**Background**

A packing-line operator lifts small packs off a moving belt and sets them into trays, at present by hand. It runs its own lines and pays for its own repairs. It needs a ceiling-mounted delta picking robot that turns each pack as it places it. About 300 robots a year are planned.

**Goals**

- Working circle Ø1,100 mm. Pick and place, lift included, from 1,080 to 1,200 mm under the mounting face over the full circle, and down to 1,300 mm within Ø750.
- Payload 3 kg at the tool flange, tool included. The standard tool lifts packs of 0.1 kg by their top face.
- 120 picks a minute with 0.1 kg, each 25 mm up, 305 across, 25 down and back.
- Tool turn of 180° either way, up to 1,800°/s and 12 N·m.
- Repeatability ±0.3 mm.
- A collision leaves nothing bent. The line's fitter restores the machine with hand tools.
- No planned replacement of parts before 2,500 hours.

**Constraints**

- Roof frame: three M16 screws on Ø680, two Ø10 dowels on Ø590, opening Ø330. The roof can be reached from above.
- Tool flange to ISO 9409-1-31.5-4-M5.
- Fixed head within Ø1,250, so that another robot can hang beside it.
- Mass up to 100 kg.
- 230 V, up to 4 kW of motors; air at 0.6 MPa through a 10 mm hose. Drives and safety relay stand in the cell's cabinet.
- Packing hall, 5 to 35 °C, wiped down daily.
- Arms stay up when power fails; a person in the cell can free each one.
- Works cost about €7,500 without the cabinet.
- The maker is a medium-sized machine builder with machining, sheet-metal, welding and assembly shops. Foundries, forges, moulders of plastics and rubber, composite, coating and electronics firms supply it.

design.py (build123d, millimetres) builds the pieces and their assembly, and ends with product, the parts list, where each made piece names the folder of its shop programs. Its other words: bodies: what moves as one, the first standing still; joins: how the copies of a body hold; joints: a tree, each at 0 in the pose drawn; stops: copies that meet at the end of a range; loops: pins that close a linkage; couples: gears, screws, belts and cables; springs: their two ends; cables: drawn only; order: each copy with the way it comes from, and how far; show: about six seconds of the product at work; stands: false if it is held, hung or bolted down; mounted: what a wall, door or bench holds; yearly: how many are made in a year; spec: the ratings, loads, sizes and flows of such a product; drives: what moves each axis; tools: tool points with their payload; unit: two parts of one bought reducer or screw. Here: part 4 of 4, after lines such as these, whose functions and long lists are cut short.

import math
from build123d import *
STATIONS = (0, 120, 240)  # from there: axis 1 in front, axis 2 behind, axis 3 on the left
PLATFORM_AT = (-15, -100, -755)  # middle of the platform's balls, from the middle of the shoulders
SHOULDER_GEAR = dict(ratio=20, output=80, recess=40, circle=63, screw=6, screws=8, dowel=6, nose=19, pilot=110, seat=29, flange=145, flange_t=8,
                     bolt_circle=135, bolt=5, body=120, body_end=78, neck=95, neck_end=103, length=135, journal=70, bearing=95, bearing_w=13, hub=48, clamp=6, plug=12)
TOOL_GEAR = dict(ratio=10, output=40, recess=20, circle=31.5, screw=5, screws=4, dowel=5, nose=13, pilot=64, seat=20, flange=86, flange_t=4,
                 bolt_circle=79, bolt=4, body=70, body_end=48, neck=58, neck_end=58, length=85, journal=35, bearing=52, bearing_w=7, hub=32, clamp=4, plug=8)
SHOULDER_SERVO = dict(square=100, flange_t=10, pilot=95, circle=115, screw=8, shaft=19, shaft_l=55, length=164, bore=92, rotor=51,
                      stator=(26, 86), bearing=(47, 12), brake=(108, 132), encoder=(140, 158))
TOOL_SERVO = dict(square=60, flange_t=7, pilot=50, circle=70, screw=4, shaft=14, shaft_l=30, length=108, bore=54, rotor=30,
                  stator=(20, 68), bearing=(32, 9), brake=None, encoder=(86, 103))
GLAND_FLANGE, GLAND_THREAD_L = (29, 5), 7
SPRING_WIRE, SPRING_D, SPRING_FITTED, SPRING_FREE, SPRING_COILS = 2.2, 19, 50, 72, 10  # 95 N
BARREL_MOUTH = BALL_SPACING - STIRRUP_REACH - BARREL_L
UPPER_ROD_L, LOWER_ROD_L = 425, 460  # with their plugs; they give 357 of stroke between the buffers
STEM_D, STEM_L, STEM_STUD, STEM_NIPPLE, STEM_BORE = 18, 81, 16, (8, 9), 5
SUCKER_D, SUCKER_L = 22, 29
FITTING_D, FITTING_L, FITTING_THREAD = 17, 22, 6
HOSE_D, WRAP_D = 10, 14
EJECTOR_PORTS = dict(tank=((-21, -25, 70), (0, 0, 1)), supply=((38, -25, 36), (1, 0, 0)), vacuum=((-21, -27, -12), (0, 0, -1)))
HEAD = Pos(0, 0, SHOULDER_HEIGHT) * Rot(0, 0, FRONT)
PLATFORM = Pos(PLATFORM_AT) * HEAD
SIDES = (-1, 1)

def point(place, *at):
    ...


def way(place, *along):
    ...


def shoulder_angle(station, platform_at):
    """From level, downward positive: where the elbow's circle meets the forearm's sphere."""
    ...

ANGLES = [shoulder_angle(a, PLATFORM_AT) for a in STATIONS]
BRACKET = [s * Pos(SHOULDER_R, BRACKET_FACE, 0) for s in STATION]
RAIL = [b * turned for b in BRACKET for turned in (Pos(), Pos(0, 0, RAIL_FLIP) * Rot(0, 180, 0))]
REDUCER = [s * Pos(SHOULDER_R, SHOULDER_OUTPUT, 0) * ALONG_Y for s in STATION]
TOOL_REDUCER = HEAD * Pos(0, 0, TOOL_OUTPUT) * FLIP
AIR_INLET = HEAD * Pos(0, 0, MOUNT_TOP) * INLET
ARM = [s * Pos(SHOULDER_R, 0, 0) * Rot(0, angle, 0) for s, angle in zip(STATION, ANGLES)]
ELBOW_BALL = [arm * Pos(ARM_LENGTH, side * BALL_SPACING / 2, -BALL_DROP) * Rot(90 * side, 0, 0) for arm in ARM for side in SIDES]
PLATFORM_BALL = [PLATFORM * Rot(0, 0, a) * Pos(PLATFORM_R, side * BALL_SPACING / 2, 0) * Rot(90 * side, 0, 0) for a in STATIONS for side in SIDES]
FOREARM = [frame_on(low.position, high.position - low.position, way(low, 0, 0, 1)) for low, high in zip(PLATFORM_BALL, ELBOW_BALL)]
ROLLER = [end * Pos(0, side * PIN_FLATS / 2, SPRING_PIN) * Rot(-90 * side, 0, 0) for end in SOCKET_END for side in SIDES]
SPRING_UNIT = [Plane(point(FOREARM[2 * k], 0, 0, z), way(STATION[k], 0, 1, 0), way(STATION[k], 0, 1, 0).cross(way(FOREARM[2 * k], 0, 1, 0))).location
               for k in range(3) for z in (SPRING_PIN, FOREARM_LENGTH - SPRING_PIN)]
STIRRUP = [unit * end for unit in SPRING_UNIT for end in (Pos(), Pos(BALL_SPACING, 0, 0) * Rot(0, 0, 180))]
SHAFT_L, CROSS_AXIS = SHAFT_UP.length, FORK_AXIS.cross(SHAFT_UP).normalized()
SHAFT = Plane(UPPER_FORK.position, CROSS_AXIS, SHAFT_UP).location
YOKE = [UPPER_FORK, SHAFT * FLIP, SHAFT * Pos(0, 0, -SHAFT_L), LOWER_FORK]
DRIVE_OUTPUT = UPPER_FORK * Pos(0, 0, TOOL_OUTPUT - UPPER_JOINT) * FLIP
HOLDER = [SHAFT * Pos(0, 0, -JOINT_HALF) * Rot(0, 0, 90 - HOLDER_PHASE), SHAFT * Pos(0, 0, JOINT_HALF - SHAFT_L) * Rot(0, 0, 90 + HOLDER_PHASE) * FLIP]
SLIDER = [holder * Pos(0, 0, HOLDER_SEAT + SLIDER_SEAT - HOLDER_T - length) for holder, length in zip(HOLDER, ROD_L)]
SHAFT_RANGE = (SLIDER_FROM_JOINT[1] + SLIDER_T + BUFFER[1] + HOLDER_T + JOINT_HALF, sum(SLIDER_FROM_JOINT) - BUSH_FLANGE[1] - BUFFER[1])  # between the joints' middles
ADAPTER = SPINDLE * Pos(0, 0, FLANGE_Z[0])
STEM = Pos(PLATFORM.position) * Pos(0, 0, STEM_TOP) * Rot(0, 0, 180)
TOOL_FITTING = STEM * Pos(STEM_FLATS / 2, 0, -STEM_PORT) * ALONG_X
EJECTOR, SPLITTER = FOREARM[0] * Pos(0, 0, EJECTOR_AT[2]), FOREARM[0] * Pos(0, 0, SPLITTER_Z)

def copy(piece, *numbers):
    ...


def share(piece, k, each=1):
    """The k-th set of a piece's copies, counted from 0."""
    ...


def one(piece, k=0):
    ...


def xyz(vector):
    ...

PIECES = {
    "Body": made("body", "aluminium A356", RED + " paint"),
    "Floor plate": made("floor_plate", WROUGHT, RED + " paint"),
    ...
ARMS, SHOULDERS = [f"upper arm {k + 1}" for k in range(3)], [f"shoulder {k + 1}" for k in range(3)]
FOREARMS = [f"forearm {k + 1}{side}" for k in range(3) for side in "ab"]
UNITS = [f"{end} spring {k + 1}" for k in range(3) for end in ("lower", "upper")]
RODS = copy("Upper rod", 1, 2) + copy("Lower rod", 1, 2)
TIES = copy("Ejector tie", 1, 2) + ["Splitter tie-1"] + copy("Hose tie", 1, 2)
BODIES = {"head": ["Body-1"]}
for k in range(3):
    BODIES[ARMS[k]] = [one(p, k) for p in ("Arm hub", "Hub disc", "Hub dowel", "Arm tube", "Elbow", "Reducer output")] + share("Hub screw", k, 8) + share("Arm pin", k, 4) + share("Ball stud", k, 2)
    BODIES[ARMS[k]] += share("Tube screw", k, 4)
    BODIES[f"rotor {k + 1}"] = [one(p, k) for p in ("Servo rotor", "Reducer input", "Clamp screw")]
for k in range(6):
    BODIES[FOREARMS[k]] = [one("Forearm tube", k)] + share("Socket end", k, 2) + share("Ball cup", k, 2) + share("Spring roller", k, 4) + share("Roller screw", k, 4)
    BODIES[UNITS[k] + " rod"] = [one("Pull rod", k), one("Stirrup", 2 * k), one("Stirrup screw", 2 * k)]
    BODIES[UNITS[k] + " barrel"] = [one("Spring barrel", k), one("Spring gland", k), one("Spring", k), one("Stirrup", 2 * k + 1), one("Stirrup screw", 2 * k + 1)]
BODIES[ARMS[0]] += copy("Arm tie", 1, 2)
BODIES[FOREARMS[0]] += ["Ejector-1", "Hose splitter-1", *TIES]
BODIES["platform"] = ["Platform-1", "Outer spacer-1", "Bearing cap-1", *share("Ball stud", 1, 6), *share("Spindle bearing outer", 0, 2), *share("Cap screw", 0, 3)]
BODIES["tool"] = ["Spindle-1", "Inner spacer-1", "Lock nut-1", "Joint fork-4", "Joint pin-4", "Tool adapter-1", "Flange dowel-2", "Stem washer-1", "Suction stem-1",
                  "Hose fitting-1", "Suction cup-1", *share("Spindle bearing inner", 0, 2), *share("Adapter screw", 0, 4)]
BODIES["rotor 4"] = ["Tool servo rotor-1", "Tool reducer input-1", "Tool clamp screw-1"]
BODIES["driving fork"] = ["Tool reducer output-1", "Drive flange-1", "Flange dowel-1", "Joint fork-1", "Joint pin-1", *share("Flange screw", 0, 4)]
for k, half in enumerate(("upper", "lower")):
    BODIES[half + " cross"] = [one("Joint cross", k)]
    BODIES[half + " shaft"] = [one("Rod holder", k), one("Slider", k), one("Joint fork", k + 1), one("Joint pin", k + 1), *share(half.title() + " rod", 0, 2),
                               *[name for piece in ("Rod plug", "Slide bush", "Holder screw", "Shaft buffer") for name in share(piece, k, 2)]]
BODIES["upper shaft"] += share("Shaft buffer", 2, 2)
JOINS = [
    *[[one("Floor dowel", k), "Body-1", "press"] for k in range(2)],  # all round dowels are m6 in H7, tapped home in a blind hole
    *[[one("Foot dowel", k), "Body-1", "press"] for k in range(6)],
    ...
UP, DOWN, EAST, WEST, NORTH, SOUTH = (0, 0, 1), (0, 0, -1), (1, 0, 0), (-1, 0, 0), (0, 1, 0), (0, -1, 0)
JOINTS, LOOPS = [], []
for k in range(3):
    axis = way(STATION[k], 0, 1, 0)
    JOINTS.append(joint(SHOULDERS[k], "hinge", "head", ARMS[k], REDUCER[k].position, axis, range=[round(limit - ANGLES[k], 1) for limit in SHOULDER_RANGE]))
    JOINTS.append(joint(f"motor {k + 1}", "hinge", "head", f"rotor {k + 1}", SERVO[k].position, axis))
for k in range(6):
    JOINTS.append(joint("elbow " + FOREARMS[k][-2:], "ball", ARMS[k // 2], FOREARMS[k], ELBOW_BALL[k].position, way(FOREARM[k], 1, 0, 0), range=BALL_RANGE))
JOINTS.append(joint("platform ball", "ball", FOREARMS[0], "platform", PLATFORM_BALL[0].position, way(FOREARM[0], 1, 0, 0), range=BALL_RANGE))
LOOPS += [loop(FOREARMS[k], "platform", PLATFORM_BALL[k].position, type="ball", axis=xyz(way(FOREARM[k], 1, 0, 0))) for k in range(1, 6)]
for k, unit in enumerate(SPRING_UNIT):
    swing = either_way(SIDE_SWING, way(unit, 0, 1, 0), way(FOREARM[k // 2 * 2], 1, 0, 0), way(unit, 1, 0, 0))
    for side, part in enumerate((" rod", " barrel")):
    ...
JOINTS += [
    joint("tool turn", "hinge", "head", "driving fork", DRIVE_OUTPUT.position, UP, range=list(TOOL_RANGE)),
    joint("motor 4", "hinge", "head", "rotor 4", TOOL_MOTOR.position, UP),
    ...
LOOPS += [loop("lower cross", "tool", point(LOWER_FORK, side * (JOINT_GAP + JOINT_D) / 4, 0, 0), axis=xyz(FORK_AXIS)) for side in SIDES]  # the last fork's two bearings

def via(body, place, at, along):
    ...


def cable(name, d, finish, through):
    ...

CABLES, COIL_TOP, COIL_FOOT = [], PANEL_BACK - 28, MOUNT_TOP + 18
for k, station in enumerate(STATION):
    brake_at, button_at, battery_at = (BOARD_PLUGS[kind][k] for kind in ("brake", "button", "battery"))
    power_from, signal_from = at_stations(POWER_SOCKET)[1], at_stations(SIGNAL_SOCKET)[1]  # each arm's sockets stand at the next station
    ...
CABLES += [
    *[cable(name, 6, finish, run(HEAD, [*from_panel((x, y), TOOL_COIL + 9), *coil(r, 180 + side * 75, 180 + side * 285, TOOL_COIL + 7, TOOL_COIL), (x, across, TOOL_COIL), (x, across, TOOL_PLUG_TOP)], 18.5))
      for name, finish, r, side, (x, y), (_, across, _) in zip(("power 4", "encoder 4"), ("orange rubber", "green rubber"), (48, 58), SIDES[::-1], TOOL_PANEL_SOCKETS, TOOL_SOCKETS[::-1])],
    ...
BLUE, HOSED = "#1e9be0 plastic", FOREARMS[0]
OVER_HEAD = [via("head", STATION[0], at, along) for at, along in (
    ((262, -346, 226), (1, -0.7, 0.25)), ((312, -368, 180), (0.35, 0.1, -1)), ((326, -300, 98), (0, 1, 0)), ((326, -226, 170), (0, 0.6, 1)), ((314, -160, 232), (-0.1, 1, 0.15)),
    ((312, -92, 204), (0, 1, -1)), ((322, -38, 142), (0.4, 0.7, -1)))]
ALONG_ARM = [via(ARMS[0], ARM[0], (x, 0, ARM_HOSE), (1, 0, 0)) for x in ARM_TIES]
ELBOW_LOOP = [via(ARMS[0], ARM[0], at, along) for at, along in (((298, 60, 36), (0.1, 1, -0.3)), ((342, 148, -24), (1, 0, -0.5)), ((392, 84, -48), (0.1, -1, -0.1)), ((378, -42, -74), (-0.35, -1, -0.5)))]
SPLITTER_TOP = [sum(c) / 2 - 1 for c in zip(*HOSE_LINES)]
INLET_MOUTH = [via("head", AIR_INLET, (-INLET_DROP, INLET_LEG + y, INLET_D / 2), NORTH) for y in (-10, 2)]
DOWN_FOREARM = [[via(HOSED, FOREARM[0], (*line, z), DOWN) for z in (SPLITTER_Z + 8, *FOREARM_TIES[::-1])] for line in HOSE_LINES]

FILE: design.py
CABLES += [
    cable("air supply", HOSE_D, BLUE, [*INLET_MOUTH, *OVER_HEAD, *ALONG_ARM, *ELBOW_LOOP, via(HOSED, SPLITTER, (*SPLITTER_TOP, 36), DOWN)]),
    cable("spiral wrap over the cover", WRAP_D, "black rubber", OVER_HEAD[1:5]),
    cable("spiral wrap along the arm", WRAP_D, "black rubber", [*OVER_HEAD[5:], *ALONG_ARM, *ELBOW_LOOP, via(HOSED, SPLITTER, (*SPLITTER_TOP, 43), DOWN)]),
    cable("tank hose", HOSE_D, BLUE, [*DOWN_FOREARM[0], via(HOSED, EJECTOR * Pos(EJECTOR_PORTS["tank"][0]), (0, 0, -6), DOWN)]),
    cable("ejector hose", HOSE_D, BLUE, [*DOWN_FOREARM[1], via(HOSED, EJECTOR, (32, -26, 140), (0.8, 0, -1)), via(HOSED, EJECTOR, (76, -25, 76), (0.1, 0, -1)),
                                        via(HOSED, EJECTOR, (64, -25, 46), (-1, 0, -1)), via(HOSED, EJECTOR * Pos(EJECTOR_PORTS["supply"][0]), (-4, 0, 0), (-1, 0, 0))]),
    cable("vacuum hose", HOSE_D, BLUE, [via(HOSED, EJECTOR * Pos(EJECTOR_PORTS["vacuum"][0]), (0, 0, 6), DOWN), via(HOSED, FOREARM[0], (-56, -45, 130), (-0.35, -0.35, -1)),
                                       via("platform", Pos(PLATFORM.position), (-90, -225, -40), (-0.35, 0.1, -1)), via("platform", Pos(PLATFORM.position), (-118, -140, -135), (-0.1, 1, -0.5)),
                                       via("platform", Pos(PLATFORM.position), (-108, -42, -160), (0.35, 1, -0.1)),
                                       via("tool", TOOL_FITTING, (0, 0, FITTING_L + 36), DOWN), via("tool", TOOL_FITTING, (0, 0, FITTING_L - 10), DOWN)]),
]


# ---------------------------------------------------------------- Order of assembly
def put(copies, place=None, along=(0, 0, 1), travel=60):
    step = {"put": [copies] if isinstance(copies, str) else copies}
    return step if place is None else {**step, "from": xyz(way(place, *along)), "travel": travel}


def group(name, steps, *coming):
    return [{"group": name, "steps": steps}, put("@" + name, *coming)]


def tied(copies):
    return [{"put": [c], "in_place": "tied"} for c in copies]


def drive_steps(names, k, place, servo):
    """The reducer is there already: the motor goes on, then its flange screws."""
    motor = [one(f"{names} {part}", k) for part in ("case", "stator", "rotor", "encoder", *["brake"] * bool(servo["brake"]))] + share(names + " bearing", k, 2)
    return [put(motor, place, DOWN, 120), put(share(names + " screw", k, 4), place, DOWN, 200)]


def reducer_parts(name, k):
    return [one(f"{name} {part}", k) for part in ("case", "output", "input")] + share(name + " bearing", k, 2)


ORDER = [put("Body-1"), put(share("Floor dowel", 0, 2), HEAD, DOWN)]
for k, b in enumerate(BRACKET):
    ORDER += [put(share("Foot dowel", k, 2), b, EAST), put(one("Drive bracket", k), b, EAST), put(share("Foot screw", k, 4), b, EAST), put(one("Cable sleeve", k), b, EAST),
              put(reducer_parts("Reducer", k), b, SOUTH, 80), put(share("Reducer screw", k, 8), b, SOUTH, 140), put(one("Arm seal", k), b, NORTH, 40),
              *drive_steps("Servo", k, REDUCER[k], SHOULDER_SERVO), put(one("Clamp screw", k), REDUCER[k], NORTH, 80), put(one("Access plug", k), REDUCER[k], NORTH, 30),
              *[{"put": [plug], "path": [xyz(way(b, 0, 10, 0)), xyz(way(b, 0, 0, z))]} for plug, z in zip([one(kind + " plug", k) for kind in ("Power", "Signal", "Brake")], (-120, 260, 260))]]
ORDER += group("fourth drive", [
    put("Floor plate-1"), put(reducer_parts("Tool reducer", 0), HEAD), put(share("Tool reducer screw", 0, 8), HEAD, UP, 100), *drive_steps("Tool servo", 0, TOOL_REDUCER, TOOL_SERVO),
    put("Tool clamp screw-1", TOOL_REDUCER, NORTH), put("Tool access plug-1", TOOL_REDUCER, NORTH, 20), put(share("Brake release button", 0, 3), HEAD, DOWN),
    *group("drive flange", [put("Drive flange-1"), put("Flange dowel-1", DRIVE_OUTPUT, DOWN)], DRIVE_OUTPUT),  # pinned on the bench: no press force goes through the reducer
    put(share("Flange screw", 0, 4), DRIVE_OUTPUT)], HEAD, DOWN, 220)
ORDER.append(put(share("Floor screw", 0, 6), HEAD, DOWN))
for k, (b, arm) in enumerate(zip(BRACKET, ARM)):
    ORDER += group(ARMS[k], [
        put(one("Arm hub", k)), put(one("Hub dowel", k), arm, SOUTH), put(one("Arm tube", k), arm, EAST), put(one("Elbow", k), arm, EAST),
        *[put(one("Arm pin", 4 * k + n), arm, (0, SIDES[n % 2], 0), 20) for n in range(4)],
        put(share("Tube screw", k, 4), arm, NORTH, 20), *[put(one("Ball stud", n), ELBOW_BALL[n], DOWN, 30) for n in (2 * k, 2 * k + 1)]], arm, NORTH, 30)
    ORDER += [put(one("Hub disc", k), arm, NORTH, 20), put(share("Hub screw", k, 8), arm, NORTH, 100), put(share("Stop post", k, 2), b, NORTH, 100),
              put(share("Stop sleeve", k, 2), b, NORTH, 100), put(share("Stop screw", k, 2), b, NORTH, 120)]
    for n in (2 * k, 2 * k + 1):
        ORDER += group(f"rail {n + 1}", [put(one("Cover rail", n)), put(share("Clinch nut", n, 4), RAIL[n], UP, 10)], RAIL[n], DOWN, 40)
        ORDER.append(put(share("Rail screw", n, 2), b, SOUTH, 30))
for k, b in enumerate(BRACKET):
    ORDER += [put(one("Cover lid", k), b, SOUTH, 460), put(share("Cover screw", 2 * k + 1, 4), b, UP, 20)]
ORDER += [put(share("Mount dowel", 0, 2), HEAD), put("Mounting plate-1", HEAD), put(share("Mount screw", 0, 6), HEAD), *[put(c, HEAD) for c in ("Toothed washer-1", "Earth lug-1", "Earth screw-1")],
          put("Air inlet-1", AIR_INLET), put("Inlet screw-1", AIR_INLET), put("Ring gasket-1", HEAD), put(["Signal plug-4", "Tool power plug-1"], HEAD)]
ORDER += group("hood", [  # the leads' inserts are clipped into its sockets while it lies beside the head
    put("Connector plate-1"), put("Junction ring-1", HEAD, DOWN), put(copy("Clinch nut", 25, 26), HEAD, DOWN, 100), put("Earth stud-1", HEAD),
    *[put(c, HEAD, DOWN, 100) for c in ("Toothed washer-2", "Earth lug-2", "Earth nut-1")],
    put([*share("Power socket", 0, 3), *share("Signal socket", 0, 4), "Tool power socket-1", "Supply socket-1"], HEAD),
    *[put(share(nut, 0, count), HEAD, DOWN, 100) for nut, count in (("Power socket nut", 3), ("Signal socket nut", 6))], put("Lid gasket-1", HEAD)], HEAD)
ORDER.append(put(share("Panel screw", 0, 3), HEAD, UP, 110))
ORDER += group("service lid", [put("Service lid-1"), put(share("Standoff", 0, 4), HEAD, UP, 20), put(share("Light pipe", 0, 4), HEAD), put("Brake board-1", HEAD, DOWN),
                               put(share("Board screw", 0, 4), HEAD, DOWN)], HEAD)
ORDER += [put(share("Toothed washer", 1, 2), HEAD), put(share("Service screw", 0, 2), HEAD)]

for k, b in enumerate(BRACKET):  # once the leads are plugged in, each cover is raised into its lid, and so it comes off again under the roof
    ORDER += [put(one("Drive cover", k), b, DOWN, 220), put(share("Cover screw", 2 * k, 4), b, DOWN, 20)]


def shaft_half(k):
    """A slider with its bushes and buffers, and its two rods, which are bonded in a jig."""
    return [put(one("Slider", k)), put(share("Slide bush", k, 2), SLIDER[k], UP, 30), put(share("Shaft buffer", k, 2), SLIDER[k], UP, 20),
            put(RODS[2 * k:2 * k + 2], SLIDER[k], UP, 40), put(share("Rod plug", k, 2), SLIDER[k], UP, 30)]


def joint_parts(k):
    return [*share("Joint fork", k, 2), one("Joint cross", k)]


def joint_pin(n):
    return put(one("Joint pin", n), YOKE[n], NORTH, 40)


ORDER += [put(joint_parts(0), HEAD, DOWN, 30), joint_pin(0)]
ORDER += group("centre shaft", [
    *shaft_half(0), *group("lower half", shaft_half(1), SHAFT, UP, LOWER_ROD_L),
    *group("upper holder", [put("Rod holder-1"), put(share("Shaft buffer", 2, 2), SHAFT, DOWN, 20)], SHAFT, UP, 30), put(share("Holder screw", 0, 2), HOLDER[0], NORTH, 30),
    put("Rod holder-2", SHAFT, DOWN), put(share("Holder screw", 1, 2), HOLDER[1], NORTH, 30), put(joint_parts(1), SHAFT, DOWN, 30), joint_pin(2)], SHAFT, DOWN, 30)
ORDER.append(joint_pin(1))
ORDER += group("platform", [
    put("Platform-1"), put(["Spindle bearing outer-1", "Spindle bearing inner-1"], PLATFORM), put("Outer spacer-1", PLATFORM), put("Inner spacer-1", PLATFORM),
    put(["Spindle bearing outer-2", "Spindle bearing inner-2"], PLATFORM), put("Spindle-1", PLATFORM, DOWN, 80), put("Lock nut-1", PLATFORM),
    put("Bearing cap-1", PLATFORM), put(share("Cap screw", 0, 3), PLATFORM),
    *[put(one("Ball stud", 6 + n), PLATFORM_BALL[n], DOWN, 20) for n in range(6)]], PLATFORM, DOWN, 40)
ORDER.append(joint_pin(3))


def forearm_group(k):
    f = FOREARM[k]
    return group(FOREARMS[k], [put(one("Forearm tube", k)), put(one("Socket end", 2 * k), f, DOWN, 40), put(one("Socket end", 2 * k + 1), f, UP, 40),
                               put(share("Ball cup", k, 2), f, EAST, 20)], f, WEST, 30)


def spring_group(k):
    unit = SPRING_UNIT[k]
    return group(UNITS[k], [put(one("Spring barrel", k)), put(one("Pull rod", k), unit, WEST, 80), put(one("Spring", k), unit, WEST, 80), put(one("Spring gland", k), unit, WEST, 40),
                            *[put(one(piece, n), STIRRUP[n], WEST, 12) for n in (2 * k, 2 * k + 1) for piece in ("Stirrup", "Stirrup screw")]], unit, EAST, 150)


def rollers(k):
    return [put(one(piece, n), ROLLER[n], UP, 20) for piece in ("Spring roller", "Roller screw") for n in range(4 * k, 4 * k + 4)]


for k in (0, 2, 4):  # the spring units are hooked to one forearm, and drawn out to the other once it sits on its balls
    ORDER += [*forearm_group(k), *spring_group(k), *spring_group(k + 1), *rollers(k), *forearm_group(k + 1), *rollers(k + 1)]
ORDER += [*group("tool adapter", [put("Tool adapter-1"), put("Flange dowel-2", ADAPTER)], ADAPTER, DOWN), put(share("Adapter screw", 0, 4), ADAPTER, DOWN),
          put("Stem washer-1", STEM, DOWN), put("Suction stem-1", STEM, DOWN), put("Hose fitting-1", TOOL_FITTING), put("Suction cup-1", STEM, DOWN),
          put("Ejector-1", EJECTOR, SOUTH), put("Hose splitter-1", SPLITTER, (-0.7, -0.7, 0)), *tied(TIES + copy("Arm tie", 1, 2))]


# ---------------------------------------------------------------- At work: it picks from the belt, turns the part and sets it down
def move_to(at, turn, seconds):
    return {"move": {**{name: round(shoulder_angle(a, at) - now, 1) for name, a, now in zip(SHOULDERS, STATIONS, ANGLES)}, "tool turn": turn}, "seconds": seconds}


BELT, CLEAR = PLATFORM_AT[2] + 2, PLATFORM_AT[2] + 80
SHOW = [move_to((*PLATFORM_AT[:2], CLEAR), 0, 0.3)]
for x, y, turn in ((-360, -60, -170), (390, 60, 170), (0, 320, 0), (120, -380, 90)):
    SHOW += [move_to((x, y, CLEAR), turn, 0.7), move_to((x, y, BELT), turn, 0.3), move_to((x, y, CLEAR), turn, 0.3)]
SHOW += [move_to((*PLATFORM_AT[:2], CLEAR), 0, 0.5), move_to(PLATFORM_AT, 0, 0.3)]

product = {
    "name": "Ceiling-mounted four-axis delta picker",
    "yearly": 300,
    "pieces": PIECES,
    "bodies": BODIES,
    "joins": JOINS,
    "joints": JOINTS,
    "loops": LOOPS,
    "stops": [{"joint": "telescope", "at": round(SHAFT_RANGE[0] - SHAFT_L, 2), "between": ["Slider-2", "Shaft buffer-5"]},
              {"joint": "telescope", "at": round(SHAFT_RANGE[1] - SHAFT_L, 2), "between": ["Slide bush-1", "Shaft buffer-3"]}],
    "couples": [*[{"follows": f"motor {k + 1}", "drive": SHOULDERS[k], "ratio": SHOULDER_GEAR["ratio"], "between": [one("Reducer input", k), one("Reducer output", k)], "unit": True} for k in range(3)],
                {"follows": "motor 4", "drive": "tool turn", "ratio": TOOL_GEAR["ratio"], "between": ["Tool reducer input-1", "Tool reducer output-1"], "unit": True}],
    "springs": [{"copy": one("Spring", k), "from": [UNITS[k] + " barrel", xyz(point(unit, BARREL_MOUTH + GLAND_THREAD_L, 0, 0))],
                 "to": [UNITS[k] + " rod", xyz(point(unit, BARREL_MOUTH + GLAND_THREAD_L + SPRING_FITTED, 0, 0))]} for k, unit in enumerate(SPRING_UNIT)],
    "drives": [*[{"joint": SHOULDERS[k], "by": [one("Servo stator", k), one("Servo rotor", k)], "rated": 60, "peak": 180, "speed": 900, "brake": True} for k in range(3)],
               # Motor and gearing could give 36 N m; the drive's current limit keeps it at the 12 N m that the universal joints bear at the rim of the workspace.
               {"joint": "tool turn", "by": ["Tool servo stator-1", "Tool servo rotor-1"], "rated": 12, "peak": 12, "speed": 1800, "brake": False}],
    "tools": [{"on": "Spindle-1", "at": xyz(ADAPTER.position), "payload_kg": 3}],  # at the flange, with the tool; heavy goods take a larger gripper than this cup
    "cables": CABLES,
    "order": ORDER,
    "show": SHOW,
    "stands": False,
    "mounted": ["Mounting plate-1"],
    "spec": {"grams": 85000, "volts": 230, "watts": 3400, "mates": [["Mounting plate-1", "PCD 680"], ["Spindle-1", "PCD 31.5"]],
             "flows": [{"of": "air", "bar": 0.85, "in": xyz(point(STEM, 0, 0, 4 - STEM_L - SUCKER_L)), "out": xyz(point(TOOL_FITTING, 0, 0, FITTING_L - 3)), "bore": 3}]},  # 0.85 bar below the room's air
}
